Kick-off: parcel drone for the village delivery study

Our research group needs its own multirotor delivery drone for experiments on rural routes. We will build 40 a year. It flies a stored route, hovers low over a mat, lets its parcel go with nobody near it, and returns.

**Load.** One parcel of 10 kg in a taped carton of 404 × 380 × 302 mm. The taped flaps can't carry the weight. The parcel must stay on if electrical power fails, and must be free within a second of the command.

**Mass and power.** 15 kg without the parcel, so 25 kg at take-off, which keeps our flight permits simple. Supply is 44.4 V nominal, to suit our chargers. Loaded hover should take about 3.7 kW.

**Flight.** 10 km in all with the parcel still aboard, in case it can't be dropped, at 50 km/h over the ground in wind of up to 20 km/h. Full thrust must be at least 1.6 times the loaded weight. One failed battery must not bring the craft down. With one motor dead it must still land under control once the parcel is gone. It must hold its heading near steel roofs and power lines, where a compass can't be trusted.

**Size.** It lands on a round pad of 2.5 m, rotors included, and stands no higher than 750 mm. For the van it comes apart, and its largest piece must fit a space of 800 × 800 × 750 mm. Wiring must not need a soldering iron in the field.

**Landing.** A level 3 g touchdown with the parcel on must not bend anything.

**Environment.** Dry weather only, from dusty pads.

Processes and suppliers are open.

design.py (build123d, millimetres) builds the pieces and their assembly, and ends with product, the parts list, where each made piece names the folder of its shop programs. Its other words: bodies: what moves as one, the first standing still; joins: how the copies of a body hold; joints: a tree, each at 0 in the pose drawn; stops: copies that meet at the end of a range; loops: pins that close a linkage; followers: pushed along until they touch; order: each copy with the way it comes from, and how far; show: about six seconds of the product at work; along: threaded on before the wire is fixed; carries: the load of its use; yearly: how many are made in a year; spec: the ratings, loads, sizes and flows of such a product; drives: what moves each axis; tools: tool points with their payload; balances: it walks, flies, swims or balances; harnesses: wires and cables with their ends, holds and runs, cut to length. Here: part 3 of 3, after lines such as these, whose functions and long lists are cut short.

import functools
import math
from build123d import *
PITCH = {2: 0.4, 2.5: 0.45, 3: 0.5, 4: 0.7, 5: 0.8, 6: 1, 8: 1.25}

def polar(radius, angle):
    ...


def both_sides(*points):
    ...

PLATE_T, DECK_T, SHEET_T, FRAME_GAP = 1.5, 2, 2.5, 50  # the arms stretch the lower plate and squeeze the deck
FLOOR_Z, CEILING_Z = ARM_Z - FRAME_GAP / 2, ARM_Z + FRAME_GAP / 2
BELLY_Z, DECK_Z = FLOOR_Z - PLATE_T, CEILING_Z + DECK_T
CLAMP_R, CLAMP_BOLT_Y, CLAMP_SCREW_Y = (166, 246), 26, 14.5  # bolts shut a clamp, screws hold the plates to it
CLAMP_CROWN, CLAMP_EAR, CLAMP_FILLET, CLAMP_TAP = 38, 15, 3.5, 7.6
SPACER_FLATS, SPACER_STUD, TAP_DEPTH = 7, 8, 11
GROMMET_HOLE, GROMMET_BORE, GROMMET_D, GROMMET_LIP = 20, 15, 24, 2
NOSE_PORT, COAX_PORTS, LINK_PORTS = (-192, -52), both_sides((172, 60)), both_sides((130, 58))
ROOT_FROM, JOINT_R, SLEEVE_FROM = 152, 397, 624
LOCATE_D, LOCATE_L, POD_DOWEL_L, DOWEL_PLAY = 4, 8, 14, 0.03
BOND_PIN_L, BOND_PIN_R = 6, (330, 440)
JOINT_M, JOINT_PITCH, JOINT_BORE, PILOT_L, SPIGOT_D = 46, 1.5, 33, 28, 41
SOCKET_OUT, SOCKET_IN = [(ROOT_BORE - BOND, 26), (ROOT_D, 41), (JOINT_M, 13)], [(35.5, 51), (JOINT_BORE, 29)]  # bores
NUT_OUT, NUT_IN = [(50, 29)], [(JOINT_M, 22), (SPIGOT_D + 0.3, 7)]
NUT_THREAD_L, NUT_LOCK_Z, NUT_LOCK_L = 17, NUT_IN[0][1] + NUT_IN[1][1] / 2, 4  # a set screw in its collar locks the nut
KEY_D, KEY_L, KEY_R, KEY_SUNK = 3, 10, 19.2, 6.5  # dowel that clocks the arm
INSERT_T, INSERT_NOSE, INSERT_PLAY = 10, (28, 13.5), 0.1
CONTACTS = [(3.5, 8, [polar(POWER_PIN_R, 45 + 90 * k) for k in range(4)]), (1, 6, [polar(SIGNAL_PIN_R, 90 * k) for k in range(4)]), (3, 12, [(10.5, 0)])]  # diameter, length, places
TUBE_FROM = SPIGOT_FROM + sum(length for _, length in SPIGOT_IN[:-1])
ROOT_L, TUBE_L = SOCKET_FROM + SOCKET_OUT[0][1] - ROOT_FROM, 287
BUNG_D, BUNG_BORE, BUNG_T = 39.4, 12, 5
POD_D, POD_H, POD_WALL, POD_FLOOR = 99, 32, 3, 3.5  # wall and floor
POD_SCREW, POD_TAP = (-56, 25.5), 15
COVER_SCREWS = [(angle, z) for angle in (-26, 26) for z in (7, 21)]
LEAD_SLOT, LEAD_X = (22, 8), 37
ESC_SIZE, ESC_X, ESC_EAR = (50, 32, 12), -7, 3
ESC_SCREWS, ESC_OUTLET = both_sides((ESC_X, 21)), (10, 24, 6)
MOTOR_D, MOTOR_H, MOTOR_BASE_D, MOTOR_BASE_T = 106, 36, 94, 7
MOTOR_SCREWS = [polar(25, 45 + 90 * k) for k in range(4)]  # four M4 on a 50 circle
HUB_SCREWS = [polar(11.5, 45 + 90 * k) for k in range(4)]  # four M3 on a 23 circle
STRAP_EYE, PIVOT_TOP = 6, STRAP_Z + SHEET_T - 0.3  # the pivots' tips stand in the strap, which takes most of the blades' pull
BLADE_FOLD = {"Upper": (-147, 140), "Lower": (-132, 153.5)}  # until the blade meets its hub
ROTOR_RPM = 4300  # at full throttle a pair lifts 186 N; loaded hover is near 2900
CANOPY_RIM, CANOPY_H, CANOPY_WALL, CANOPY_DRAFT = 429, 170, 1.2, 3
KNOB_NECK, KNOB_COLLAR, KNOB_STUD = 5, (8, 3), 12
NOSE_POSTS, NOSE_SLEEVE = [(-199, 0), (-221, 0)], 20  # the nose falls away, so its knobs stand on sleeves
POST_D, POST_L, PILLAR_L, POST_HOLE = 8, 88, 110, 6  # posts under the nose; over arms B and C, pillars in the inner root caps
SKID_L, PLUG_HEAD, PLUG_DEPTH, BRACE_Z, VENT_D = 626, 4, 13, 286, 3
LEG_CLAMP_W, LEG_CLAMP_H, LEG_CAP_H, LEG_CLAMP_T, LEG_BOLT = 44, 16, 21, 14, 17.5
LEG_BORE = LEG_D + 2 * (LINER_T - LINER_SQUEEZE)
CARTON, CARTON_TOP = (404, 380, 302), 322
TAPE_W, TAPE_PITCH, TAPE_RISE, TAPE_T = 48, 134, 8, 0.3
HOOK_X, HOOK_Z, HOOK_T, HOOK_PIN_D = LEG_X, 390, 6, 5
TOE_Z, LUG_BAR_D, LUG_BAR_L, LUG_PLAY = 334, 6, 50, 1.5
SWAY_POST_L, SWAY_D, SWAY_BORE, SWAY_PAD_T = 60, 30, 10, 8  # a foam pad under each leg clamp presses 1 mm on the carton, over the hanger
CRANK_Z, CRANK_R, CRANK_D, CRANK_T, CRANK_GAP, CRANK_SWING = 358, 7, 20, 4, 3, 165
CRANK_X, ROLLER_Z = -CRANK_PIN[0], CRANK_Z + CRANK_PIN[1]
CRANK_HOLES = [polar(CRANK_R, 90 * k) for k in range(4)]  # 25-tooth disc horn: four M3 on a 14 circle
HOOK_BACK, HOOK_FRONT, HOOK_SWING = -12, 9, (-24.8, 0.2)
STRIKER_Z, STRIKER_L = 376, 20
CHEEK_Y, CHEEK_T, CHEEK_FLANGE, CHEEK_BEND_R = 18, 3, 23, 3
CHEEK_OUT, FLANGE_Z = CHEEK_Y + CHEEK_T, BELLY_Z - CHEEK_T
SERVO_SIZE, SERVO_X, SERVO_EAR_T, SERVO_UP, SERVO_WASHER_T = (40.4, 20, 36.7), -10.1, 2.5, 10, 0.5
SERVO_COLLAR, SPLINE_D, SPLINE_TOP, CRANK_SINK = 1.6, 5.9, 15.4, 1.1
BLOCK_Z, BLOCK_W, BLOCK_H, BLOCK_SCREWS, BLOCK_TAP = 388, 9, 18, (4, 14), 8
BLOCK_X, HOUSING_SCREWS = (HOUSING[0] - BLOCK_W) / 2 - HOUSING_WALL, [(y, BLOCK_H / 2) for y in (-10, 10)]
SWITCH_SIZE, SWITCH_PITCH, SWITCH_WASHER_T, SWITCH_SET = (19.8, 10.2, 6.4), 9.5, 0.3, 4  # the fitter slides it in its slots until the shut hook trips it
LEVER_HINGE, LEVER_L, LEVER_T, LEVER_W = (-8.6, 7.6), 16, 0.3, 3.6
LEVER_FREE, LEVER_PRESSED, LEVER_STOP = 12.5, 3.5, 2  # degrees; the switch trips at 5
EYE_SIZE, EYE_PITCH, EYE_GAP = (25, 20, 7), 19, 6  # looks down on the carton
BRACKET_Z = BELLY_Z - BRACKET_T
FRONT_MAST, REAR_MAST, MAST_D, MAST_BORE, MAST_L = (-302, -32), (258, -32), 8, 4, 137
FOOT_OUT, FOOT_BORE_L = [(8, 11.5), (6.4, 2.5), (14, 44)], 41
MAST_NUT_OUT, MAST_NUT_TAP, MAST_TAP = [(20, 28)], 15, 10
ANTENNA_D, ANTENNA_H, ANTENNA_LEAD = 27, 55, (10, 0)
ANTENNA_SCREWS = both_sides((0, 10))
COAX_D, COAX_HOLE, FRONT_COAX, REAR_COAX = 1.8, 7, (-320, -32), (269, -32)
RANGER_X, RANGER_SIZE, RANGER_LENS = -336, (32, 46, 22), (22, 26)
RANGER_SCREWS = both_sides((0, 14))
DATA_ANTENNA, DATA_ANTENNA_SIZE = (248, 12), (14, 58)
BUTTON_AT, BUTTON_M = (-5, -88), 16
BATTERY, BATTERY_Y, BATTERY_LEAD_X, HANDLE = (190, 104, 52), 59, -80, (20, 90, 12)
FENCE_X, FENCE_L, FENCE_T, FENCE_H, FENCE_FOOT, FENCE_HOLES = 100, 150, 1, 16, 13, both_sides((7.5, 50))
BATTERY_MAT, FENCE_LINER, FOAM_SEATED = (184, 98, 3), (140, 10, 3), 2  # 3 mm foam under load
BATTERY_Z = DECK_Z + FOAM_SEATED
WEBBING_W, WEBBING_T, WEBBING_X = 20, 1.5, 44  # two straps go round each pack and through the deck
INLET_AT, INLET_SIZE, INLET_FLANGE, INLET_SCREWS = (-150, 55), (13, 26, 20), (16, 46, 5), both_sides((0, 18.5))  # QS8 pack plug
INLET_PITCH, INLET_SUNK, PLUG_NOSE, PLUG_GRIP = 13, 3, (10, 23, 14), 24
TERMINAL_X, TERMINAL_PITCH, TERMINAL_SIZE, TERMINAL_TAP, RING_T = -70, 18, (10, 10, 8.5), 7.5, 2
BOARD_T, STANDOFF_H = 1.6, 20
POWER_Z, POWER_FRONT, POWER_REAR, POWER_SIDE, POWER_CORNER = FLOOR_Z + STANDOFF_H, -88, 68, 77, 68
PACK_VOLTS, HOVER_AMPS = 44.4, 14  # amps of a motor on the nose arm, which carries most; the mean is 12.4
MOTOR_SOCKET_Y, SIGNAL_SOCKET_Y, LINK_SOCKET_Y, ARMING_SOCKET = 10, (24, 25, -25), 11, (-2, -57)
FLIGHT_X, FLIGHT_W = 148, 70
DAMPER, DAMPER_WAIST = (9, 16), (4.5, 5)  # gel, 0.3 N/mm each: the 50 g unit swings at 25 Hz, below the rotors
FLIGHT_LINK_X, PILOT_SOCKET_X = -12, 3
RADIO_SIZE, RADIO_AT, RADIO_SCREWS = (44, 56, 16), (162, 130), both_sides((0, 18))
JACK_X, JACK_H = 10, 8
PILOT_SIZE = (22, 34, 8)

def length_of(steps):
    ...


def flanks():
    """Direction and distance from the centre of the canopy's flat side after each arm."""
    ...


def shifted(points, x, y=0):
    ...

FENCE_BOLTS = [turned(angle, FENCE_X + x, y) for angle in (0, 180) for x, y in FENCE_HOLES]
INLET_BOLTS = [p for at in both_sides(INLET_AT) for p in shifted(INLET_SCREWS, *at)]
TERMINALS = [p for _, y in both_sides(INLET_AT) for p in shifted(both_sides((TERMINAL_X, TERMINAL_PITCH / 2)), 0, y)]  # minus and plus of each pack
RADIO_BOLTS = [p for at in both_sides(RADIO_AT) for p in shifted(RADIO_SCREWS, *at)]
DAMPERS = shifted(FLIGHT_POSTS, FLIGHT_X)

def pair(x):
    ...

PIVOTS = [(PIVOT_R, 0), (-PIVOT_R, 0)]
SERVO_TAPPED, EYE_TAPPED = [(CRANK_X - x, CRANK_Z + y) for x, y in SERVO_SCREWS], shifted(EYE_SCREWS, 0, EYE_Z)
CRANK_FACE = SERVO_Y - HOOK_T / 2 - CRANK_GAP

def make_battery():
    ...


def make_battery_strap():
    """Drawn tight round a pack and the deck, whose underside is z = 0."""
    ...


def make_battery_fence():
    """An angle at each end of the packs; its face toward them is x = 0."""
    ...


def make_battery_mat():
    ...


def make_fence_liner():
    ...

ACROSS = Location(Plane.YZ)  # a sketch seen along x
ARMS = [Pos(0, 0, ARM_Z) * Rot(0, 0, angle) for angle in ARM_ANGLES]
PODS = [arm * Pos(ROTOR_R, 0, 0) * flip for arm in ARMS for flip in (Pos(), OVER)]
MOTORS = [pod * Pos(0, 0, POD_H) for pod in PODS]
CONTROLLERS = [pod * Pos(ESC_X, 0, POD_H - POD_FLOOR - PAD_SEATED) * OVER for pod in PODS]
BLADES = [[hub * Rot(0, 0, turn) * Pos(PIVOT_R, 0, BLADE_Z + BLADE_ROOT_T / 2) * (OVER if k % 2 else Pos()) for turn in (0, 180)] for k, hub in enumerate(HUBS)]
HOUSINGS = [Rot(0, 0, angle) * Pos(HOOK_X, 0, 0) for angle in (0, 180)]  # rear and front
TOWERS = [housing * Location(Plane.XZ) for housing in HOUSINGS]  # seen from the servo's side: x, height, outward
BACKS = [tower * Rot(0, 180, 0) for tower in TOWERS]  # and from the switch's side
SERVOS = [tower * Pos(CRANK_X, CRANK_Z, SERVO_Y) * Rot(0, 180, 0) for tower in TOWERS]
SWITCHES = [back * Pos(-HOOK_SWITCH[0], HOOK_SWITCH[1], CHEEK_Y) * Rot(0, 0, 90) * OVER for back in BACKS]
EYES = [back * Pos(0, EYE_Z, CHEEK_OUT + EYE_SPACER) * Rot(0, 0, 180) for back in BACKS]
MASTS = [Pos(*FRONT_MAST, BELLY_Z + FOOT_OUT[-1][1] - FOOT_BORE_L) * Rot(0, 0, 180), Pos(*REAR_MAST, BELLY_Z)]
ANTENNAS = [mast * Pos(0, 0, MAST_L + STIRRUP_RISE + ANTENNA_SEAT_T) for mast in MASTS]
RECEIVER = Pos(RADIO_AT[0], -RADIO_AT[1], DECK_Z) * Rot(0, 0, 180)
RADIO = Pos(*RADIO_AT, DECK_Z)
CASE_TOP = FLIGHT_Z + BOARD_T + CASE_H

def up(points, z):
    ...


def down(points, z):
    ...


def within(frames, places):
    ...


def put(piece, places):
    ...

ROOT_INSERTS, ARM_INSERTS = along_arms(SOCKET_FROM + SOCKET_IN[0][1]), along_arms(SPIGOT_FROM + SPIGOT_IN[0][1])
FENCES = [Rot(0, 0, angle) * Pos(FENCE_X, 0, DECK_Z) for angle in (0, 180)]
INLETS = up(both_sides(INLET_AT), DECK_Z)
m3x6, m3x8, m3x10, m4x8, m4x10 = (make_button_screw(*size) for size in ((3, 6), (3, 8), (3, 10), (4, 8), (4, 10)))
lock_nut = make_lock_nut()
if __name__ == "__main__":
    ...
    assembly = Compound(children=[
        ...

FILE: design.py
        *put(m3x6, down(DAMPERS + RADIO_BOLTS + INLET_BOLTS, CEILING_Z)),  # Deck screw
        *put(make_battery_fence(), FENCES),  # Battery fence
        *put(m4x10, up(FENCE_BOLTS, DECK_Z + FENCE_T)),  # Fence screw
        *put(lock_nut, down(FENCE_BOLTS, CEILING_Z)),  # Fence nut
        *put(make_battery_mat(), up(both_sides((0, BATTERY_Y)), DECK_Z)),  # Battery mat
        *put(make_fence_liner(), within(FENCES, [Pos(-FENCE_LINER[2], 0, FENCE_H - FENCE_LINER[1] / 2) * ACROSS])),  # Fence liner
        *put(make_battery(), up(both_sides((0, BATTERY_Y)), BATTERY_Z)),  # Battery
        *put(make_battery_strap(), up(both_sides(*shifted(pair(WEBBING_X), 0, BATTERY_Y)), CEILING_Z)),  # Battery strap
    ])


# ---- Product

def made(name, material, finish="black anodised", **more):
    return name, {"folder": name.lower().replace(" ", "_"), "material": material, "finish": finish, **more}


def unit(sold_as, material, grams, finish="black plastic", **more):
    return {"bought": sold_as, "material": material, "grams": grams, "finish": finish, **more}


def thread(d, start, end, male=False, pitch=None):
    return {"male": male, "d": d, "pitch": pitch or PITCH[d], "from": list(start), "to": list(end)}


def tapped(d, points, start, end):
    return [thread(d, (*point, start), (*point, end)) for point in points]


def axial(d, start, end, male=False, pitch=None):
    return [thread(d, (0, 0, start), (0, 0, end), male, pitch)]


def copies(name, count, batch=0):
    return [f"{name}-{batch * count + k + 1}" for k in range(count)]


def point(place, *local):
    return [round(v, 2) for v in (place * Pos(*local)).position]


def way(place, *local):
    return [round(v, 5) for v in (place * Pos(*local)).position - place.position]


def step(names, source=(0, 0, 1), travel=40, **more):
    return {"put": [names] if isinstance(names, str) else names, "from": list(source), "travel": travel, **more}


def group(name, first, *steps):
    return {"group": name, "steps": [{"put": [first]}, *steps]}


UP, DOWN, NEAR, FAR = (0, 0, 1), (0, 0, -1), (0, -1, 0), (0, 1, 0)
AL6061, AL7075, AL5052 = "aluminium 6061-T6", "aluminium 7075-T6", "aluminium 5052-H32"
MOTOR = "brushless outrunner motor 9610, 120 KV, 50 V, 1800 W peak"
SERVO_UNIT = "digital steel-gear servo 40 x 20, 7.4 V, 270 deg, 3.2 N m, with lead"
SWITCH_UNIT = "microswitch 19.8 x 10.2 with 16 mm hinge lever, gold contacts, solder tags"
BLADE_UNIT = "carbon laminate blade for a 28 inch folding propeller, {}, bushed eye 8 x 6, 5000 rpm, from a balanced pair"
INSERT_UNIT = "contact insert, M40 size, {}, 4 x 60 A and 4 signal contacts, 250 V, solder cups"
PARCEL = "parcel of 10 kg: goods strapped to a hanger with two lugs, in a taped carton"
ROTORS = [f"{level} rotor {arm}" for arm in "ABC" for level in ("upper", "lower")]
ENDS = ("rear", "front")
BLADE_COPIES = [copies("Lower blade" if k % 2 else "Upper blade", 2, k // 2) for k in range(6)]


def motor_rotor(k):
    return [f"Motor {part}-{k + 1}" for part in ("bell", "magnets", "shaft", "circlip")]


crown_threads = [thread(4, (x, FRAME_GAP / 2, 0), (x, FRAME_GAP / 2 - CLAMP_TAP, 0)) for x, _ in pair(CLAMP_SCREW_Y)]
cover_threads = [thread(3, (*polar(POD_D / 2, angle), z), (*polar(POD_D / 2 - POD_WALL, angle), z)) for angle, z in COVER_SCREWS]
pieces = dict([
    made("Lower plate", AL7075, "#3a3835 paint"),
    made("Upper plate", AL7075, "#3a3835 paint"),
    made("Root clamp", AL6061, threads=crown_threads + [thread(4, (x, 0, 0), (x, CLAMP_EAR, 0)) for x, _ in pair(CLAMP_BOLT_Y)]),
    made("Root cap", AL6061, threads=crown_threads),
    made("Root tube", AL7075),
    made("Arm tube", AL7075),
    made("Joint socket", AL7075, threads=axial(JOINT_M, length_of(SOCKET_OUT), length_of(SOCKET_OUT[:2]), True, JOINT_PITCH)),
    made("Arm spigot", AL7075),
    made("Union nut", AL6061, threads=axial(JOINT_M, 0, NUT_THREAD_L, False, JOINT_PITCH) + [thread(3, (NUT_OUT[0][0] / 2, 0, NUT_LOCK_Z), (NUT_IN[1][0] / 2, 0, NUT_LOCK_Z))]),
    made("Pod sleeve", AL6061),
    made("Cable bung", "rubber EPDM", "black rubber"),

    made("Pod half", AL6061, threads=tapped(5, both_sides(POD_SCREW)[:1], 0, POD_TAP) + tapped(3, ESC_SCREWS, POD_H - POD_FLOOR, POD_H) + cover_threads),
    made("Pod cover", "PA12", "black plastic"),
    made("Rotor hub", AL7075, threads=tapped(4, PIVOTS, PIVOT_TOP, 0)),
    made("Hub strap", AL7075),
    made("Canopy", "ASA", "white plastic"),
    made("Canopy post", AL6061, threads=axial(4, 0, TAP_DEPTH) + axial(4, POST_L, POST_L - TAP_DEPTH)),
    made("Post washer", "rubber EPDM", "black rubber"),
    made("Canopy gasket", "foam", "black rubber"),
    made("Leg hoop", AL6061, "black paint"),
    made("Skid", AL6061, "black paint"),
    made("Side brace", AL6061, "black paint"),
    made("Leg saddle", AL6061, threads=[thread(4, (x, LEG_CLAMP_H, 0), (x, 0, 0)) for x in (-LEG_BOLT, LEG_BOLT)]),
    made("Leg cap", AL6061, threads=[thread(4, (0, LEG_CAP_H, 0), (0, LEG_BORE / 2, 0))]),
    made("Leg liner", "rubber EPDM", "black rubber"),
    made("Sway foot", AL7075),
    made("Sway pad", "foam", "black rubber"),
    made("Release cheek", AL5052, threads=tapped(3, SERVO_TAPPED, CHEEK_T, 0)),
    made("Switch cheek", AL5052, threads=tapped(3, EYE_TAPPED, CHEEK_T, 0)),
    made("Release block", AL6061, threads=[thread(3, (0, side * CHEEK_Y, z), (0, side * (CHEEK_Y - BLOCK_TAP), z)) for side in (-1, 1) for z in BLOCK_SCREWS]
         + [thread(3, (BLOCK_W / 2, *at), (-BLOCK_W / 2, *at)) for at in HOUSING_SCREWS]),
    made("Release housing", "PA12", "black plastic"),
    made("Hook", AL7075),
    made("Hook bush", "acetal (POM)", "black plastic"),
    made("Hook collar", "acetal (POM)", "black plastic"),
    made("Hook pin", "stainless steel 303", "stainless steel"),
    made("Crank roller", "phosphor bronze", "bronze"),
    made("Front bracket", AL7075, "#3a3835 paint"),
    made("Rear bracket", AL7075, "#3a3835 paint"),
    made("Mast foot", AL6061, threads=axial(8, 0, FOOT_OUT[0][1], True)),
    made("Mast nut", AL6061, threads=axial(8, 0, MAST_NUT_TAP)),
    made("Mast rod", "stainless steel 304", "black paint", threads=axial(5, 0, MAST_TAP)),
    made("Antenna seat", "PA12", "black plastic"),
    made("Power board", "FR4", "green plastic"),
    made("Flight board", "FR4", "green plastic"),
    made("Flight case", "PA12", "dark grey plastic"),
    made("Battery fence", AL5052),
    made("Battery mat", "foam", "black rubber"),
    made("Fence liner", "foam", "black rubber"),
])
# Every screw in tapped metal, and the mast nut, is set in medium threadlocker.
# Torques in N m: clamp and leg bolts 1.6, pod screws 5, hub screws 1.2, terminal screws 2.2.
FASTENERS = {
    "ISO4762 M2x12": ["Switch screw"], "ISO4762 M2.5x8": ["Antenna screw"], "ISO4762 M3x10": ["Hub screw"],
    "ISO4762 M4x25": ["Clamp bolt"], "ISO4762 M4x30": ["Leg bolt"], "ISO10642 M4x10": ["Motor screw"],
    "ISO7380 M3x5": ["Cover screw"], "ISO7380 M3x6": ["Controller screw", "Servo screw", "Crank screw", "Housing screw", "Deck screw"],
    "ISO7380 M3x8": ["Block screw", "Board screw"], "ISO7380 M3x10": ["Sensor screw"], "ISO7380 M3x16": ["Case screw"], "ISO7380 M3x20": ["Parcel sensor screw"],
    "ISO7380 M4x8": ["Clamp screw", "Cap screw", "Foot screw", "Cheek screw"], "ISO7380 M4x10": ["Spacer screw", "Post screw", "Fence screw"],
    "ISO7380 M4x12": ["Bracket screw"], "ISO7380 M4x16": ["Blade screw"], "ISO7380 M5x8": ["Terminal screw"], "ISO7380 M5x45": ["Pod screw"],
    "ISO7380 M5x12": ["Mast screw"], f"ISO4026 M3x{NUT_LOCK_L}": ["Lock screw"],
    "ISO10511 M4": ["Spacer nut", "Bracket nut", "Fence nut"], "ISO4032 M2": ["Switch nut"], "ISO7089 M2": ["Switch washer"], "ISO7089 M3": ["Servo washer"],
}
pieces |= {name: {"bought": size, "finish": "blackened steel"} for size, names in FASTENERS.items() for name in names}
pieces |= {
    "Joint dowel": {"bought": f"ISO2338 {KEY_D}x{KEY_L}"},
    "Bond pin": {"bought": f"ISO2338 {KEY_D}x{BOND_PIN_L}"},
    "Locating dowel": {"bought": f"ISO2338 {LOCATE_D}x{LOCATE_L}"},
    "Pod dowel": {"bought": f"ISO2338 {LOCATE_D}x{POD_DOWEL_L}"},
    "Root insert": unit(INSERT_UNIT.format("female"), "PA6 and brass", 19),
    "Arm insert": unit(INSERT_UNIT.format("male"), "PA6 and brass", 13),
    "Cheek nut": {"bought": "CLINCH M4", "finish": "stainless steel"},  # the hardened kind, for hard sheet
    "Sensor spacer": unit("aluminium round spacer 3.2 x 6 x 10", "aluminium", 0.55, "aluminium"),
    "Striker pin": {"bought": f"ISO2338 {KEY_D}x{STRIKER_L}"},
    "Pin clip": {"bought": "DIN6799 4", "flexible": True},
    "Motor base": unit(MOTOR, "aluminium 7075", 70, "black anodised", threads=tapped(4, MOTOR_SCREWS, 0, MOTOR_BASE_T)),
    "Motor stator": unit(MOTOR, "silicon steel", 110, "steel"),
    "Motor winding": unit(MOTOR, "enamelled copper", 65, "copper"),
    "Motor bearing": unit(MOTOR, "bearing steel", 10, "steel"),
    "Motor bell": unit(MOTOR, "aluminium and steel", 65, "black anodised", threads=tapped(3, HUB_SCREWS, MOTOR_H, MOTOR_H - 7)),
    "Motor magnets": unit(MOTOR, "neodymium", 45, "nickel"),
    "Motor shaft": unit(MOTOR, "hardened steel", 25, "blackened steel"),
    "Motor circlip": unit(MOTOR, "spring steel", 0.5, "blackened steel"),
    "Speed controller": unit("potted brushless speed controller, 12S 50 V, 60 A, with solder tags", "aluminium and epoxy", 50),
    "Thermal pad": unit("self-adhesive silicone thermal pad 0.5 mm", "silicone", 2, "grey rubber"),
    "Upper blade": unit(BLADE_UNIT.format("clockwise"), "carbon fibre laminate", 45),
    "Lower blade": unit(BLADE_UNIT.format("anticlockwise"), "carbon fibre laminate", 45),
    "Blade washer": unit("ptfe washer 8.2 x 18 x 1", "PTFE", 0.45),
    "Blade shim": unit("shim ring 8.2 x 18 x 0.5", "stainless steel 301", 0.8, "stainless steel"),
    "Disc spring": unit("disc spring DIN 2093 B, 16 x 8.2 x 0.6, 410 N", "spring steel 51CrV4", 0.7, "blackened steel", flexible=True),
    **{name: unit(f"thumb screw M4 x {stud}, stainless, with {head} of nylon", "stainless steel and PA6", grams, threads=axial(4, 0, -stud, True))
       for name, head, stud, grams in (("Ball knob", "ball head 10", KNOB_STUD, 2.6), ("Nose ball knob", "ball head 10", KNOB_STUD + NOSE_SLEEVE, 4.2),
                                       ("Flat knob", "fluted head 14", KNOB_STUD, 2.8), ("Nose flat knob", "fluted head 14", KNOB_STUD + NOSE_SLEEVE, 4.4))},
    "Knob sleeve": unit("nylon round spacer 4.3 x 8 x 20", "PA6", 0.8, "white plastic"),
    "Skid plug": unit("tube end plug or cap, plug for tube dia. 25 x 1-2.5", "polyethylene", 2.9),
    "Servo case": unit(SERVO_UNIT, "pa6, glass-filled", 63.8),
    "Servo output": unit(SERVO_UNIT, "brass", 1.2, "brass", threads=axial(3, SPLINE_TOP, SPLINE_TOP - 6)),
    "Servo crank": unit("aluminium disc horn 20 mm, 25-tooth spline, four M3 holes on a 14 circle", "aluminium", 3, "red anodised", threads=tapped(3, CRANK_HOLES, CRANK_FACE, CRANK_FACE - CRANK_T)),
    "Link screw": unit("shoulder screw 4 x 8, M3, 12.9", "hardened steel", 1.2, "blackened steel", threads=axial(3, 0, -4, True)),
    "Microswitch": unit(SWITCH_UNIT, "pbt", 1.6),
    "Switch lever": unit(SWITCH_UNIT, "stainless steel 301", 0.15, "stainless steel"),
    "Parcel sensor": unit("reflective photoelectric sensor 25 x 20 x 7, modulated, 2.5 to 8 mm, 5 V, NPN, with lead", "PC", 5),
    "Carton": unit(PARCEL, "corrugated board", 690, "#e0283c paint", prop=True),
    "Parcel hanger": unit(PARCEL, "plywood", 270, "birch", prop=True),
    "Carton lug": unit(PARCEL, "PA6", 20, prop=True),
    "Lug bar": unit(PARCEL, "steel", 11, "steel", prop=True),
    "Goods": unit(PARCEL, "boxed goods", 8942, "#c9a87c paint", prop=True),
    "Parcel band": unit(PARCEL, "PET", 12, "green plastic", prop=True),
    "Carton tape": unit(PARCEL, "PP", 3, "#c9a87c plastic", prop=True),
    "Top tape": unit(PARCEL, "PP", 3, "#c9a87c plastic", prop=True),
    "Satellite antenna": unit("helix GNSS antenna 27 x 55 with brass inserts and lead", "PC", 22, threads=tapped(2.5, ANTENNA_SCREWS, 0, 6)),
    "Data antenna": unit("stub antenna 900 MHz 14 x 58 with brass insert and lead", "PC", 12, threads=axial(3, 0, -7)),
    "Rangefinder": unit("laser rangefinder 100 m, 5 V 1 W, serial, with brass inserts and lead", "ABS", 35, threads=tapped(3, RANGER_SCREWS, 0, -7)),
    "Arming button": unit("latching push button 16 mm with guard, 24 V 3 A", "PA6", 8, threads=axial(BUTTON_M, 0, 12, True, 1)),
    "Button nut": unit("panel nut M16 x 1", "nickel brass", 2.4, "nickel", threads=axial(BUTTON_M, 0, 3, False, 1)),
    "Plate grommet": unit("rubber grommet for a 20 mm hole, 20 x 15, 1.5 mm panel", "rubber", 1.9, "black rubber", flexible=True),
    "Deck grommet": unit("rubber grommet for a 20 mm hole, 20 x 15, 2 mm panel", "rubber", 2, "black rubber", flexible=True),
    "Mast grommet": unit("rubber grommet for a 7 mm hole, 7 x 4, 4 mm panel", "rubber", 0.4, "black rubber", flexible=True),
    **{name: unit(f"hexagon pillar M4 x {length}, male-female, aluminium", "aluminium", grams, "black anodised", threads=axial(4, 0, -SPACER_STUD, True) + axial(4, length, length - TAP_DEPTH))
       for name, length, grams in (("Frame spacer", FRAME_GAP, 5.5), ("Sway post", SWAY_POST_L, 6.6), ("Canopy pillar", PILLAR_L, 12.5))},
    "Board post": unit("hexagon standoff M3 x 20, female-female, nylon", "PA6", 0.5, "white plastic", threads=axial(3, 0, STANDOFF_H / 2) + axial(3, STANDOFF_H, STANDOFF_H / 2)),
    "Damper": unit("silicone gel vibration mount 9 x 16 M3, two tapped holes, 0.3 N/mm", "silicone and brass", 2, "blue rubber", threads=axial(3, 0, 5) + axial(3, DAMPER[1], DAMPER[1] - 5)),
    "Satellite receiver": unit("two-antenna RTK GNSS receiver, 5 V 1 W", "aluminium", 50, "grey anodised", threads=tapped(3, RADIO_SCREWS, 0, 6)),
    "Data radio": unit("data radio 900 MHz, 5 V 2 W", "aluminium", 50, "grey anodised", threads=tapped(3, RADIO_SCREWS, 0, 6)),
    "Pilot receiver": unit("2.4 GHz control receiver, 5 V 0.3 W, with lead and two U.FL aerial sockets", "ABS", 8),
    "Battery": unit("lithium polymer battery pack 12S 44.4 V 9.5 Ah, 95 A, 150 A peak, with protection board, fuse, thermistor, handle and AWG6 leads from its top", "lithium polymer", 2200, "#2b4a7a plastic"),
    "Battery strap": unit("hook-and-loop cinch strap 20 x 400", "fabric", 8, "black fabric", flexible=True),
    "Pack plug": unit("anti-spark cable plug QS8-S, female contacts, 110 A, 180 A peak", "PA6 and brass", 22),
    "Pack inlet": unit("flanged panel connector QS8, male contacts, 110 A, 180 A peak, with brass inserts and AWG6 tails", "PA6 and brass", 24, threads=tapped(3, INLET_SCREWS, 0, INLET_FLANGE[2])),
    "Pack terminal": unit("board power terminal M5, 10 x 10, 16 pins, 160 A", "brass", 6, "tin", threads=axial(5, TERMINAL_SIZE[2], TERMINAL_SIZE[2] - TERMINAL_TAP)),
}

bodies = {
    "frame": ["Lower plate-1"],
    **{name: [*motor_rotor(k), f"Rotor hub-{k + 1}", f"Hub strap-{k + 1}", *copies("Hub screw", 4, k), *copies("Blade washer", 4, k),
              *copies("Blade shim", 2, k), *copies("Disc spring", 2, k), *copies("Blade screw", 2, k)] for k, name in enumerate(ROTORS)},
    **{f"{name} blade {n + 1}": [BLADE_COPIES[k][n]] for k, name in enumerate(ROTORS) for n in (0, 1)},
    **{f"{end} {body}": [f"{name}-{k}" for name in names] for k, end in enumerate(ENDS, 1)
       for body, names in (("crank", ("Servo output", "Servo crank", "Crank screw", "Link screw", "Crank roller")),
                           ("hook", ("Hook", "Hook bush", "Hook collar", "Striker pin")), ("switch lever", ("Switch lever",)))},
    "parcel": ["Carton-1", "Top tape-1", *copies("Carton tape", 3), "Goods-1", "Parcel hanger-1", *copies("Parcel band", 2), *copies("Carton lug", 2), *copies("Lug bar", 2)],
}
HOOKS_OPEN = {f"{end} release": CRANK_SWING for end in ENDS}
joints = [
    *[{"name": name, "type": "hinge", "on": "frame", "moves": name, "at": point(motor, 0, 0, MOTOR_H / 2), "axis": UP} for name, motor in zip(ROTORS, MOTORS)],
    *[{"name": f"{name} blade {n + 1}", "type": "hinge", "on": name, "moves": f"{name} blade {n + 1}", "at": point(BLADES[k][n], 0, 0, 0), "axis": UP,
       "range": BLADE_FOLD["Lower" if k % 2 else "Upper"], "holds_by": [f"Blade washer-{4 * k + n + 3}", BLADE_COPIES[k][n]]} for k, name in enumerate(ROTORS) for n in (0, 1)],
    *[{"name": f"{end} release", "type": "hinge", "on": "frame", "moves": f"{end} crank", "at": point(servo, 0, 0, SERVO_UP), "axis": way(servo, *DOWN), "range": [0, CRANK_SWING]}
      for end, servo in zip(ENDS, SERVOS)],
    *[{"name": f"{end} hook", "type": "hinge", "on": "frame", "moves": f"{end} hook", "at": point(tower, 0, HOOK_Z, 0), "axis": way(tower, *UP), "range": HOOK_SWING} for end, tower in zip(ENDS, TOWERS)],
    *[{"name": f"{end} switch lever", "type": "hinge", "on": "frame", "moves": f"{end} switch lever", "at": point(switch, *LEVER_HINGE, SWITCH_SIZE[2] / 2), "axis": way(switch, *UP),
       "range": [LEVER_STOP - LEVER_PRESSED, LEVER_FREE - LEVER_PRESSED]} for end, switch in zip(ENDS, SWITCHES)],
    # The parcel hangs on the hooks' toes, and falls by its weight once they are open
    {"name": "drop", "type": "slide", "on": "frame", "moves": "parcel", "at": [0, 0, CARTON_TOP], "axis": DOWN, "range": [0, CARTON_TOP - CARTON[2] - TAPE_T], "after": HOOKS_OPEN,
     "comes_out": True, "holds_by": "load"},
]

joins = [
    *[[f"Leg hoop-{a}", f"{name}-{b}", "weld"] for a in (1, 2) for b in (1, 2) for name in ("Skid", "Side brace")],  # TIG, left as welded; the seams lie far from the top bars
    *[[f"Skid plug-{k + 1}", f"Skid-{k % 2 + 1}", "press"] for k in range(4)],
    *[[f"Leg {half}-{k + 1}", f"Leg liner-{4 * n + k + 1}", "clamp"] for k in range(4) for n, half in enumerate(("saddle", "cap"))],
    *[[f"Leg liner-{k + 1}", f"Leg hoop-{k % 4 // 2 + 1}", "glue"] for k in range(8)],
    *[[f"Root {half}-{k + 1}", f"Root tube-{k // 2 + 1}", "clamp"] for k in range(6) for half in ("clamp", "cap")],
    *[[f"Locating dowel-{k}", f"Root clamp-{2 * k - 1}", "press"] for k in (1, 2, 3)],
    *[[f"Pod dowel-{k + 1}", f"Pod half-{k + 1}", "press"] for k in range(6)],
    *[[f"Bond pin-{2 * k - inner}", f"{name}-{k}", "glue"] for k in (1, 2, 3) for inner, name in enumerate(("Arm spigot", "Joint socket"))],  # set while the joint's epoxy is wet
    *[[f"{a}-{k}", f"{b}-{k}", "glue"] for k in (1, 2, 3) for a, b in (("Root insert", "Joint socket"), ("Arm insert", "Arm spigot"))],
    *[[f"{a}-{k}", f"{b}-{k}", "glue"] for k in (1, 2, 3) for a, b in (("Joint socket", "Root tube"), ("Arm spigot", "Arm tube"), ("Pod sleeve", "Arm tube"))],  # epoxy
    *[[f"Joint dowel-{k}", f"Joint socket-{k}", "press"] for k in (1, 2, 3)],
    *[[f"Cable bung-{2 * k - inner}", f"{name}-{k}", "press"] for k in (1, 2, 3) for inner, name in enumerate(("Pod sleeve", "Root tube"))],
    *[[f"Pod half-{k + 1}", f"Pod sleeve-{k // 2 + 1}", "clamp"] for k in range(6)],
    *[[f"Thermal pad-{k + 1}", f"Pod half-{k + 1}", "glue"] for k in range(6)],
    *[[name, "Canopy-1", "glue"] for name in copies("Canopy gasket", 3) + copies("Post washer", 12)],
    *[[f"Fence liner-{k}", f"Battery fence-{k}", "glue"] for k in (1, 2)],
    *[[name, "Upper plate-1", "glue"] for name in copies("Battery mat", 2)],
    *[[f"Battery strap-{k + 1}", name, "tie"] for k in range(4) for name in (f"Battery-{k % 2 + 1}", "Upper plate-1")],
    *[[f"Pack plug-{k}", f"Pack inlet-{k}", "press"] for k in (1, 2)],
    *[[name, "Power board-1", "solder"] for name in copies("Pack terminal", 4)],
    *[[f"Sway pad-{k + 1}", f"Sway foot-{k + 1}", "glue"] for k in range(4)],
    *[[f"Hook bush-{k}", f"{name}-{k}", "press"] for k in (1, 2) for name in ("Hook", "Hook collar")],  # captive between the cheeks
    *[[name, "Lower plate-1", "press"] for name in copies("Cheek nut", 8)],
    *[[f"Striker pin-{k}", f"Hook-{k}", "press"] for k in (1, 2)],
    ["Mast rod-1", "Mast foot-1", "glue"], *[[f"Mast rod-{k}", f"Antenna seat-{k}", "glue"] for k in (1, 2)],  # epoxy
    ["Pilot receiver-1", "Flight case-1", "glue"],  # adhesive tape
]


def tower_steps(k):
    """A tower is built and set on the bench, lying on its servo cheek."""
    n, end, front, back = k + 1, ENDS[k], way(TOWERS[k], *UP), way(BACKS[k], *UP)
    return [
        group(f"{end} hook", f"Hook-{n}", step([f"Hook bush-{n}", f"Striker pin-{n}"], back), step(f"Hook collar-{n}", front)),
        group(f"{end} switch cheek", f"Switch cheek-{n}", step([f"Microswitch-{n}", f"Switch lever-{n}"], front), step(copies("Switch screw", 2, k), front),
              step(copies("Switch washer", 2, k), back), step(copies("Switch nut", 2, k), back),
              step(copies("Sensor spacer", 2, k), back), step(f"Parcel sensor-{n}", back), step(copies("Parcel sensor screw", 2, k), back)),
        group(f"{end} tower", f"Release cheek-{n}", step([f"Servo case-{n}", f"Servo output-{n}"], front), step(copies("Servo washer", 4, k), front), step(copies("Servo screw", 4, k), front),
              *[step(f"{name}-{n}", back) for name in ("Servo crank", "Crank screw", "Crank roller", "Link screw")],
              step(copies("Release block", 2, k), back), step(copies("Block screw", 4, k), front), step(f"@{end} hook", back),
              step(f"@{end} switch cheek", back), step(copies("Block screw", 4, k + 2), back), step(f"Hook pin-{n}", back, 70), step([f"Pin clip-{n}", f"Pin clip-{n + 2}"], DOWN, 10)),
        step(f"@{end} tower", DOWN), step(copies("Cheek screw", 4, 1 - k), DOWN, 20), step(f"Release housing-{n}", DOWN, 110),
        *[step(copies("Housing screw", 2, 2 * k + side), way(HOUSINGS[k], 1 - 2 * side, 0, 0), 15) for side in (0, 1)],
    ]


def drive_group(k):
    out, inward = (DOWN, UP) if k % 2 else (UP, DOWN)
    motor = [f"Motor {part}-{k + 1}" for part in ("base", "stator", "winding")] + copies("Motor bearing", 2, k) + motor_rotor(k)
    return group(f"drive {k + 1}", f"Pod half-{k + 1}", step(f"Pod dowel-{k + 1}", out), step(motor, out), step(copies("Motor screw", 4, k), inward), step(f"Thermal pad-{k + 1}", inward),
                 step(f"Speed controller-{k + 1}", inward), step(copies("Controller screw", 2, k), inward))


def root_steps(k):
    n, out, inward = k + 1, way(ARMS[k], 1, 0, 0), way(ARMS[k], -1, 0, 0)
    return [
        group(f"root {n}", f"Joint socket-{n}", step(f"Joint dowel-{n}", out), step(f"Root insert-{n}", inward, 80), step(f"Root tube-{n}", inward),
              step(f"Bond pin-{2 * n - 1}", way(ARMS[k], *FAR)), step(f"Cable bung-{2 * n - 1}", inward, 12)),
        step(f"@root {n}", travel=60), step(copies("Root cap", 2, k)), step(copies("Clamp bolt", 4, k)),
    ]


def arm_steps(k):
    """With its lock screw and union nut undone, an arm pulls off whole, contacts and all."""
    n, out = k + 1, way(ARMS[k], 1, 0, 0)
    screws = [way(pod, *polar(1, angle), 0) for pod in PODS[2 * k:2 * n] for angle, _ in COVER_SCREWS]
    return [
        drive_group(2 * k), drive_group(2 * k + 1),
        group(f"arm {n}", f"Arm spigot-{n}", step(f"Arm insert-{n}", way(ARMS[k], -1, 0, 0)), step(f"Union nut-{n}", out, 90), step(f"Arm tube-{n}", out, 60),
              step(f"Bond pin-{2 * n}", way(ARMS[k], *FAR)), step(f"Pod sleeve-{n}", out, 90), step(f"Cable bung-{2 * n}", out),
              step(f"@drive {2 * n - 1}"), step(f"@drive {2 * n}", DOWN), step(f"Pod screw-{2 * n - 1}", UP, 90), step(f"Pod screw-{2 * n}", DOWN, 90),
              step(f"Pod cover-{n}", out), *[step(name, source) for name, source in zip(copies("Cover screw", len(screws), k), screws)]),
        step(f"@arm {n}", out), step(f"Lock screw-{n}", DOWN),
    ]


def rotor_steps(k):
    out = DOWN if k % 2 else UP
    stack = (f"Rotor hub-{k + 1}", copies("Hub screw", 4, k), copies("Blade washer", 2, 2 * k), BLADE_COPIES[k], copies("Blade washer", 2, 2 * k + 1),
             copies("Blade shim", 2, k), copies("Disc spring", 2, k), f"Hub strap-{k + 1}", copies("Blade screw", 2, k))
    return [step(names, out) for names in stack]


order = [
    {"put": ["Lower plate-1"]}, step(copies("Cheek nut", 8)), step(copies("Leg saddle", 4), DOWN), step(copies("Frame spacer", 8)),
    step(copies("Plate grommet", 3)), step("Arming button-1", DOWN), step("Button nut-1"),
    *[group(f"mast {k + 1}", f"Antenna seat-{k + 1}", step(f"Satellite antenna-{k + 1}"), step(copies("Antenna screw", 2, k), DOWN), step(f"Mast rod-{k + 1}", DOWN)) for k in (0, 1)],
    step(copies("Root clamp", 6)), step(copies("Locating dowel", 3)), step(copies("Clamp screw", 10), DOWN), step(["Frame spacer-9", "Frame spacer-10"]),
    step(["Front bracket-1", "Rear bracket-1"], DOWN), step(copies("Bracket screw", 10), DOWN), step(copies("Bracket nut", 6)), step(copies("Mast grommet", 2)),
    step(["Rangefinder-1", "Data antenna-1"], DOWN), step(copies("Sensor screw", 3)), step("Mast foot-1"), step("Mast nut-1", DOWN),
    step("@mast 1", UP, 60), step("@mast 2"), step("Mast screw-1", DOWN),
    group("power", "Power board-1", step(copies("Pack terminal", 4))),
    step(copies("Board post", 8)), step(copies("Board screw", 8), DOWN), step("@power"), step(copies("Board screw", 8, 1)),

    *root_steps(0), *root_steps(1), *root_steps(2),

    group("deck", "Upper plate-1", step(copies("Deck grommet", 4) + copies("Battery fence", 2)), step(copies("Fence screw", 4)), step(copies("Fence nut", 4), DOWN),
          step(copies("Canopy post", 2)), step(copies("Post screw", 2), DOWN),
          step(copies("Damper", 4) + copies("Pack inlet", 2) + ["Satellite receiver-1", "Data radio-1"]), step(copies("Deck screw", 12), DOWN)),
    step("@deck", UP, 160), step(copies("Spacer screw", 8) + copies("Cap screw", 8) + copies("Spacer nut", 2)), step(copies("Canopy pillar", 4)), step(copies("Terminal screw", 4)),
    step("Flight board-1"), step("Flight case-1"), step(copies("Case screw", 4)), step("Pilot receiver-1"),

    group("gear", "Leg hoop-1", step(copies("Skid", 2), DOWN), step(copies("Side brace", 2), (1, 0, 0)), step("Leg hoop-2", (1, 0, 0), 220),
          step(copies("Skid plug", 2), (-1, 0, 0)), step(copies("Skid plug", 2, 1), (1, 0, 0)), step(copies("Leg liner", 4)), step(copies("Leg liner", 4, 1), DOWN)),
    step("@gear", DOWN, 80), step(copies("Leg cap", 4), DOWN), step(copies("Leg bolt", 8), DOWN),
    *[step(copies(name, 4), DOWN) for name in ("Sway post", "Sway foot", "Foot screw", "Sway pad")],

    *arm_steps(0), *arm_steps(1), *arm_steps(2),

    *tower_steps(0), *tower_steps(1),

    step(copies("Battery mat", 2), UP, 130), step(copies("Fence liner", 2), UP, 130), step(copies("Battery", 2), UP, 130),
    {"put": copies("Battery strap", 4), "in_place": "threaded"}, step(copies("Pack plug", 2), UP, 20),
    group("cover", "Canopy-1", *[{"put": [f"Canopy gasket-{k + 1}"], "path": [[*polar(-10, normal), 0], [0, 0, -80]]} for k, (normal, _) in enumerate(flanks())],
          step(copies("Post washer", 6), DOWN, CANOPY_H), step(copies("Post washer", 6, 1))),
    step("@cover", UP, 220), step(copies("Knob sleeve", 2)), step(copies("Ball knob", 2) + copies("Flat knob", 2) + ["Nose ball knob-1", "Nose flat knob-1"], UP, 60),
    *[one for k in range(6) for one in rotor_steps(k)],
    {"put": bodies["parcel"], "path": [[0, 0, -19], [SKID_L, 0, 0]]},
]


# ---- Wiring
# PACK1, PACK2  two fused 12S packs, 44.4 V, by a 110 A plug and AWG6 each: either carries the 74 A hover alone, both 250 A for seconds
# VBUS   each pack through its own ideal diode and main switch: six 40 A fuses, six 60 A controllers (set to coast) by root and arm harnesses, three phases to each motor
# AUX    either pack, ahead of the main switches: the three converters, each with a fuse before and behind it
# +5VA   0.7 A: flight board, current monitors; GNSS receiver and data radio, each behind a resettable fuse
# +5VB   0.4 A: flight board, rangefinder, parcel sensors; pilot receiver behind a resettable fuse. The processor takes either 5 V rail through a diode
# +7V4   3 A: both release servos, which take the same pulse
# The flight board sends six throttles and the servo pulse by the signal link, and reads voltages, currents, button, hook switches and parcel sensors by the supply link.
# The hook switches lie in series (both shut), the parcel sensors in parallel (a parcel still hangs at either hook).
# The arming button (RUN) closes both main switches; open, it leaves the controllers dead while the release is loaded. The rotors start only on a radio command.
# In the air the processor holds the switches closed too (HOLD), so no single open contact cuts the drives.

def socket(board, number, **more):
    return {"board": f"{board} board-1", "ref": f"J{number}", **more}


def terminal(copy, by, place, at, out, row=(0, 1, 0), **more):
    return {"on": copy, "by": by, "at": point(place, *at), "out": way(place, *out), "row": way(place, *row), **more}


def taped(copy, at, along=(1, 0, 0)):
    return {"by": "tape", "on": copy, "at": at, "along": along}


def pin_to_pin(first, second, nets, size="AWG26", amps=0.4):
    def colour(net):
        return "red" if net[0] == "+" else "black" if net == "GND" else "white"

    return [[net, f"{first}.{pin}", f"{second}.{pin}", f"{size} {colour(net)}", 0.01 if colour(net) == "white" else amps] for pin, net in enumerate(nets, 1)]


def lead(name, after, first, second, via, nets, cover, **wire):
    return {"name": name, "after": after, "ends": {"a": first, "b": second}, "runs": [{"via": ["a", *via, "b"], "cover": cover}], "wires": pin_to_pin("a", "b", nets, **wire)}


OUTLET_Z = ESC_SIZE[2] + ESC_OUTLET[2] / 2


def phase_harness(k):
    return {
        "name": f"Phases {k + 1}", "after": f"Speed controller-{k + 1}",
        "ends": {"esc": terminal(f"Speed controller-{k + 1}", "solder", CONTROLLERS[k], (ESC_SIZE[0] / 2, 0, OUTLET_Z), (1, 0, 0), NEAR, pitch=5),
                 "motor": terminal(f"Motor base-{k + 1}", "lead", MOTORS[k], (LEAD_X, 0, 0), DOWN, pitch=5)},
        "runs": [["esc", 30, "motor"]],
        "wires": [[f"{phase}{k + 1}", f"esc.{pin}", f"motor.{pin}", "AWG14 silicone black", 19] for pin, phase in enumerate("UVW", 1)],
    }


def insert_end(copy, place, z, out):
    """Contacts 1 to 4 carry the two feeds, 5 to 8 the two throttles."""
    cups = CONTACTS[0][2] + CONTACTS[1][2]
    return terminal(copy, "solder", place, (0, 0, z), out, pins={str(pin): point(place, *at, z) for pin, at in enumerate(cups, 1)})


def motor_wires(k, level, plus, minus, throttle, ground):
    """One controller's four wires, from the arm joint to those pins."""
    n, pin = 2 * k + level + 1, 2 * level + 1
    return [[f"FEED{n}", f"joint.{pin}", plus, "AWG12 silicone red", HOVER_AMPS], ["GND", f"joint.{pin + 1}", minus, "AWG12 silicone black", HOVER_AMPS],
            [f"ESC{n}", f"joint.{pin + 4}", throttle, "AWG26 white", 0.01], ["GND", f"joint.{pin + 5}", ground, "AWG26 black", 0.01]]


def root_harness(k):
    """Soldered to its insert and threaded through the root tube; plugged to the power board once the root is in its clamps."""
    arm, mounted = ARMS[k], f"@root {k + 1}"
    ends = {"joint": insert_end(f"Root insert-{k + 1}", ROOT_INSERTS[k], -INSERT_T, DOWN), "throttle": socket("Power", 7 + k, after=mounted)}
    holds = {"root": {"by": f"Cable bung-{2 * k + 1}", "at": point(arm, ROOT_FROM + BUNG_T / 2, 0, 0), "along": way(arm, -1, 0, 0), "after": f"Cable bung-{2 * k + 1}"}}
    reach, wires = ROOT_FROM - (POWER_CORNER if k else -POWER_FRONT), []
    runs = [{"via": ["joint", 206, "root"], "cover": "braid"}, {"via": ["root", reach + 30, point(arm, 100, SIGNAL_SOCKET_Y[k], 15), "throttle"], "cover": "twisted"}]
    for level, name in enumerate(("upper", "lower")):
        ends[name] = socket("Power", 2 * k + level + 1, after=mounted, keyed="both carry the same rail")
        runs.append(["root", reach - 16, name])
        wires += motor_wires(k, level, f"{name}.2", f"{name}.1", f"throttle.{2 * level + 1}", f"throttle.{2 * level + 2}")
    return {"name": f"Root {'ABC'[k]}", "after": f"Root tube-{k + 1}", "ends": ends, "holds": holds, "runs": runs, "wires": wires}


def arm_harness(k):
    """Soldered to its insert, threaded through the arm, and soldered to the controllers before the pod shuts."""
    ends = {"joint": insert_end(f"Arm insert-{k + 1}", ARM_INSERTS[k], 0, UP)}
    holds = {"pod": {"by": f"Cable bung-{2 * k + 2}", "at": point(ARMS[k], TUBE_FROM + TUBE_L + BUNG_T / 2, 0, 0), "along": way(ARMS[k], -1, 0, 0)}}
    runs, wires = [{"via": ["pod", 315, "joint"], "cover": "braid"}], []
    for level, name in enumerate(("upper", "lower")):
        n = 2 * k + level
        ends[name] = terminal(f"Speed controller-{n + 1}", "solder", CONTROLLERS[n], (ESC_SIZE[0] / 2 - ESC_OUTLET[0], 0, OUTLET_Z), (-1, 0, 0), pitch=5)
        runs.append([name, 78, point(PODS[n], -16, 20, 7), "pod"])
        wires += motor_wires(k, level, f"{name}.2", f"{name}.3", f"{name}.1", f"{name}.4")
    return {"name": f"Arm {'ABC'[k]}", "after": f"Cable bung-{2 * k + 2}", "ends": ends, "holds": holds, "runs": runs, "wires": wires}


def pack_wires(k, start, minus, plus):
    return [["GND", f"{start}.1", minus, "AWG6 silicone black", 6 * HOVER_AMPS], [f"PACK{k}", f"{start}.2", plus, "AWG6 silicone red", 6 * HOVER_AMPS]]


def pack_harness(k, side):
    return {
        "name": f"Pack {k}", "after": f"Pack plug-{k}",
        "ends": {"pack": terminal(f"Battery-{k}", "lead", Pos(0, side * BATTERY_Y, BATTERY_Z), (BATTERY_LEAD_X, 0, BATTERY[2]), UP, pitch=INLET_PITCH),
                 "plug": terminal(f"Pack plug-{k}", "solder", INLETS[k - 1], (0, 0, INLET_SIZE[2] + PLUG_GRIP), UP, pitch=INLET_PITCH)},
        "runs": [["pack", 120, "plug"]],
        "wires": pack_wires(k, "pack", "plug.1", "plug.2"),
    }


def inlet_harness(k):
    """Its rings are screwed to the power board through the deck's windows."""
    ends = {"inlet": terminal(f"Pack inlet-{k}", "lead", INLETS[k - 1], (0, 0, -INLET_SUNK), DOWN, pitch=INLET_PITCH)}
    for name, n in (("minus", 2 * k - 1), ("plus", 2 * k)):
        ends[name] = terminal(f"Pack terminal-{n}", "ring M5", Pos(*TERMINALS[n - 1], POWER_Z + BOARD_T), (0, 0, TERMINAL_SIZE[2]), (-1, 0, 0), UP)
    return {"name": f"Inlet {k}", "after": "@deck", "ends": ends, "runs": [["inlet", 86, "minus"], ["inlet", 86, "plus"]], "wires": pack_wires(k, "inlet", "minus.1", "plus.1")}


def whip_harness(k, side):
    """An aerial of the pilot receiver: through both plates, so that its tip hangs in the open under the belly."""
    port = shifted([COAX_PORTS[k]], 0, side * (GROMMET_BORE / 2 - 1))[0]
    return {
        "name": f"Whip {k + 1}", "after": "Pilot receiver-1",
        "ends": {"receiver": terminal("Pilot receiver-1", "U.FL", Pos(FLIGHT_X, 0, CASE_TOP), (7, side * 12, PILOT_SIZE[2]), UP, (1, 0, 0), exit=(0, side, 0), keyed="both aerials are alike"),
                 "tip": {"by": "open", "at": [*port, BELLY_Z - 40], "out": UP}},
        "holds": {"port": {"by": "glue", "on": f"Plate grommet-{k + 2}", "at": [*port, BELLY_Z], "along": DOWN}},
        "runs": [["receiver", 145, [port[0] - 6, side * 50, CASE_TOP + 8], [*port, DECK_Z], "port", 41, "tip"]],
        "cables": [{"kind": "coax 1.13", "d": 1.13, "from": "receiver", "to": "tip"}],
    }


def coax_harness(name, antenna, holds, via, module, place, jack_x, port):
    """From an antenna, through its holds, up through the deck and over onto a jack."""
    jack = terminal(module, "SMA", place, (jack_x, 0, RADIO_SIZE[2] + JACK_H), UP, fitted_in_place=True, after="@deck")
    arch = [[*port, CEILING_Z - 12], [*port, DECK_Z + 20], [jack["at"][0], (port[1] + jack["at"][1]) / 2, DECK_Z + 66]]
    return {"name": name, "after": "Mast screw-1", "ends": {"antenna": antenna, "jack": jack}, "holds": holds, "runs": [["antenna", *via, *arch, "jack"]],
            "cables": [{"kind": "coax RG178", "d": COAX_D, "from": "antenna", "to": "jack"}]}


def mast_lead(k):
    return terminal(f"Satellite antenna-{k + 1}", "lead", ANTENNAS[k], (*ANTENNA_LEAD, 0), DOWN)


def mast_ties(k):
    return {name: {"tie": f"Mast rod-{k + 1}", "at": point(MASTS[k], (MAST_D + COAX_D) / 2 + 0.1, 0, z), "along": DOWN} for name, z in (("high", 108), ("low", 68))}


def servo_harness(k):
    """Up inside the housing, out through its notch, and along the belly to the nearer port."""
    case = terminal(f"Servo case-{k + 1}", "lead", SERVOS[k], (SERVO_X + SERVO_SIZE[0] / 2, 0, SERVO_UP - SERVO_SIZE[2] + 5), (1, 0, 0), UP)
    via = [point(TOWERS[k], *at) for at in ((-62, LEAD_Z, 18), (-40, LEAD_Z, 36), (-27, HOOK_Z, 45))]
    return lead(f"{ENDS[k].title()} servo lead", f"@{ENDS[k]} tower", socket("Power", 12 + 4 * k), case, [135, *via], ("GND", "+7V4", "SERVO"), "sleeve", size="AWG22", amps=1.5)

def switch_harness(k):
    """The hook switch's pair runs over the leg hoop; the parcel sensor's lead joins it at the plug."""
    n, back, switch = k + 1, BACKS[k], SWITCHES[k]
    tags = {str(pin): point(switch, x, -9.3, SWITCH_SIZE[2] / 2) for pin, x in ((1, -8), (2, 0.8))}
    first, second = HOOK_CHAIN[k:k + 2]
    return {
        "name": f"{ENDS[k].title()} switches", "after": f"Parcel sensor screw-{2 * n}",
        "ends": {"plug": socket("Power", 13 + 4 * k, after=f"@{ENDS[k]} tower"),
                 "hook": terminal(f"Microswitch-{n}", "solder", switch, (-3.6, -9.3, SWITCH_SIZE[2] / 2), NEAR, (1, 0, 0), pins=tags),
                 "parcel": terminal(f"Parcel sensor-{n}", "lead", EYES[k], (0, -4, EYE_SIZE[2] / 2), NEAR, (1, 0, 0))},
        "holds": {"outer": taped(f"Switch cheek-{n}", point(back, -25, HOOK_Z + 8, CHEEK_Y - 1.1), UP),
                  "inner": taped(f"Switch cheek-{n}", point(back, 28, LEAD_Z, CHEEK_Y - 1.1), way(back, 1, 0, 0)),
                  "side": taped(f"Switch cheek-{n}", point(back, 20, HOOK_Z + 8, CHEEK_OUT + 1.3), UP)},
        "runs": [{"via": ["hook", 37, "outer", 75, point(back, 0, BELLY_Z - 2.5, CHEEK_Y - 2), "inner", 70, point(back, 62, LEAD_Z, 12), "plug"], "cover": "twisted"},
                 {"via": ["parcel", 60, "side", 95, point(back, 40, LEAD_Z, CHEEK_OUT + 2), point(back, 62, LEAD_Z - 2, 16), "plug"], "cover": "twisted"}],
        "wires": [[first, "plug.1", "hook.2", "AWG26 grey", 0.01], [second, "plug.2", "hook.1", "AWG26 black" if second == "GND" else "AWG26 grey", 0.01],
                  ["PARCEL", "plug.3", "parcel.2", "AWG26 brown", 0.01], ["GND", "plug.4", "parcel.1", "AWG26 black", 0.03], ["+5VB", "plug.5", "parcel.3", "AWG26 red", 0.03]],
    }


LEFT_PORT, RIGHT_PORT = COAX_PORTS
COAX_Y, RANGER_Y, LEAD_Z = -47, 12, BELLY_Z - 8
HOOK_CHAIN = ("HOOK", "HOOK_MID", "GND")
SUPPLY_LINK = ("+5VA", "+5VB", "GND", "VOLTS", "AMPS1", "AMPS2", "RUN", "HOOK", "PARCEL", "HOLD", "BUS")
SIGNAL_LINK = (*[f"ESC{n}" for n in range(1, 7)], "SERVO", "RANGE_TX", "RANGE_RX", "GND")
harnesses = [
    *[phase_harness(k) for k in range(6)],
    *[harness(k) for k in range(3) for harness in (root_harness, arm_harness)],
    pack_harness(1, -1), pack_harness(2, 1), inlet_harness(1), inlet_harness(2), whip_harness(0, -1), whip_harness(1, 1),
    *[lead(name, "Flight board-1", socket("Power", 10 + k), socket("Flight", 1 + k), [125, [*LINK_PORTS[k], CEILING_Z - 5], [*LINK_PORTS[k], DECK_Z + 4]], nets, "braid", amps=0.7)
      for k, (name, nets) in enumerate((("Supply link", SUPPLY_LINK), ("Signal link", SIGNAL_LINK)))],
    *[lead(f"{net} lead", "Flight board-1", socket("Flight", number), terminal(copy, "JST GH 4", place, (0, -RADIO_SIZE[1] / 2, RADIO_SIZE[2] / 2), NEAR, (-1, 0, 0)),
           [65], (f"+5V_{net}", f"{net}_TX", f"{net}_RX", "GND"), "twisted")
      for net, number, copy, place in (("GNSS", 3, "Satellite receiver-1", RECEIVER), ("RADIO", 4, "Data radio-1", RADIO))],
    lead("Pilot lead", "Pilot receiver-1", socket("Flight", 5), terminal("Pilot receiver-1", "lead", Pos(FLIGHT_X, 0, CASE_TOP), (PILOT_SOCKET_X, PILOT_SIZE[1] / 2, PILOT_SIZE[2] - 2), FAR, (-1, 0, 0)),
         [42], ("+5V_PILOT", "PILOT", "GND"), "bonded"),
    lead("Arming lead", "@power", socket("Power", 15), terminal("Arming button-1", "solder", Pos(*BUTTON_AT, BELLY_Z), (0, 0, 27), UP, (1, 0, 0), pitch=8), [45], ("BUTTON", "RUN"), "twisted", amps=0.01),
    *[harness(k) for k in range(2) for harness in (servo_harness, switch_harness)],
    {"name": "Rangefinder lead", "after": "Cap screw-1",
     "ends": {"ranger": terminal("Rangefinder-1", "lead", Pos(RANGER_X, 0, BRACKET_Z), (-RANGER_SIZE[0] / 2, RANGER_Y, -RANGER_SIZE[2] / 2), (-1, 0, 0)), "plug": socket("Power", 14)},
     "holds": {"nose": taped("Front bracket-1", (-300, 32, BRACKET_Z - 1.8)), "belly": taped("Lower plate-1", (-185, RANGER_Y, BELLY_Z - 1.8)), "port": taped("Lower plate-1", (-90, RANGER_Y, BELLY_Z - 1.8))},
     "runs": [{"via": ["ranger", 105, [RANGER_X - 34, 26, BRACKET_Z - 11], [RANGER_X, 38, BRACKET_Z - 7], "nose", 125, [-CLAMP_R[1], RANGER_Y, BRACKET_Z - 3], "belly", 96, "port", 55, "plug"], "cover": "sleeve"}],
     "wires": pin_to_pin("ranger", "plug", ("+5VB", "RANGE_TX", "RANGE_RX", "GND"), amps=0.2)},
    coax_harness("Front antenna", mast_lead(0),
                 {**mast_ties(0), "nose": taped("Front bracket-1", (-262, -42, BRACKET_Z - 1)), "fore": taped("Lower plate-1", (-122, COAX_Y, FLOOR_Z + 1)),
                  "middle": taped("Lower plate-1", (0, COAX_Y, FLOOR_Z + 1)), "aft": taped("Lower plate-1", (122, COAX_Y, FLOOR_Z + 1))},
                 [42, "high", 40.5, "low", 160, [*FRONT_COAX, BELLY_Z + 4], [*FRONT_COAX, BRACKET_Z - 4], [-304, -50, BRACKET_Z - 16], "nose",
                  150, [-212, -50, BRACKET_Z - 12], [*NOSE_PORT, FLOOR_Z], "fore", 124, "middle", 124, "aft", 220],
                 "Satellite receiver-1", RECEIVER, JACK_X, shifted([LEFT_PORT], -3)[0]),
    coax_harness("Rear antenna", mast_lead(1), {**mast_ties(1), "tail": taped("Rear bracket-1", (218, -29, BRACKET_Z - 1), (-1, 0, 0))},
                 [42, "high", 40.5, "low", 148, [*REAR_COAX, BELLY_Z + 4], [*REAR_COAX, BRACKET_Z - 4], [254, -31, BRACKET_Z - 18], "tail", 265, [185, -50, BRACKET_Z - 14], [*LEFT_PORT, BELLY_Z]],
                 "Satellite receiver-1", RECEIVER, -JACK_X, shifted([LEFT_PORT], 3)[0]),
    coax_harness("Data antenna", terminal("Data antenna-1", "lead", Pos(*DATA_ANTENNA, BRACKET_Z), (-DATA_ANTENNA_SIZE[0] / 2, 0, -8), (-1, 0, 0)), {},
                 [290, [188, 48, BRACKET_Z - 14], [*RIGHT_PORT, BELLY_Z]], "Data radio-1", RADIO, JACK_X, RIGHT_PORT),
]


def spin(turns):
    return {name: 360 * turns * (1 if k % 2 else -1) for k, name in enumerate(ROTORS)}


product = {
    "name": "Three-arm coaxial delivery drone",
    "yearly": 40,
    "pieces": pieces,
    "bodies": bodies,
    "joins": joins,
    "joints": joints,
    "loops": [{"between": [f"{end} hook", f"{end} crank"], "type": "slot", "along": UP, "at": point(tower, 0, ROLLER_Z, 0), "axis": way(tower, *UP)} for end, tower in zip(ENDS, TOWERS)],
    "stops": [{"joint": f"{end} release", "at": at, "between": [f"Crank roller-{k}", f"Hook-{k}"]} for k, end in enumerate(ENDS, 1) for at in (0, CRANK_SWING)],
    "followers": [{"joint": f"{end} switch lever", "between": [f"Switch lever-{k}", f"Striker pin-{k}"], "toward": 1} for k, end in enumerate(ENDS, 1)],
    "drives": [
        *[{"joint": name, "by": [f"Motor stator-{k + 1}", f"Motor magnets-{k + 1}"], "rated": 2, "peak": 3.5, "speed": 6 * ROTOR_RPM} for k, name in enumerate(ROTORS)],
        *[{"joint": f"{end} release", "by": [f"Servo case-{k}", f"Servo output-{k}"], "rated": 1, "peak": 3.2, "speed": 460} for k, end in enumerate(ENDS, 1)],
    ],
    "tools": [{"on": "Lower plate-1", "at": [0, 0, TOE_Z], "payload_kg": 10}],  # midway between the hooks
    "balances": True,
    "order": order,
    "harnesses": harnesses,
    "show": [
        {"move": spin(3), "seconds": 2, "steady": True},
        {"move": {**spin(5), **HOOKS_OPEN}, "seconds": 1.3, "steady": True},
        {"move": {**spin(6), "drop": CARTON_TOP - CARTON[2] - TAPE_T}, "seconds": 0.7, "steady": True},
        {"move": spin(9), "seconds": 2, "steady": True},
    ],
    "carries": [{"on": ["Hook-1", "Hook-2"], "newtons": 98}],
    "spec": {"grams": 15000, "volts": PACK_VOLTS, "watts": 3700},
}
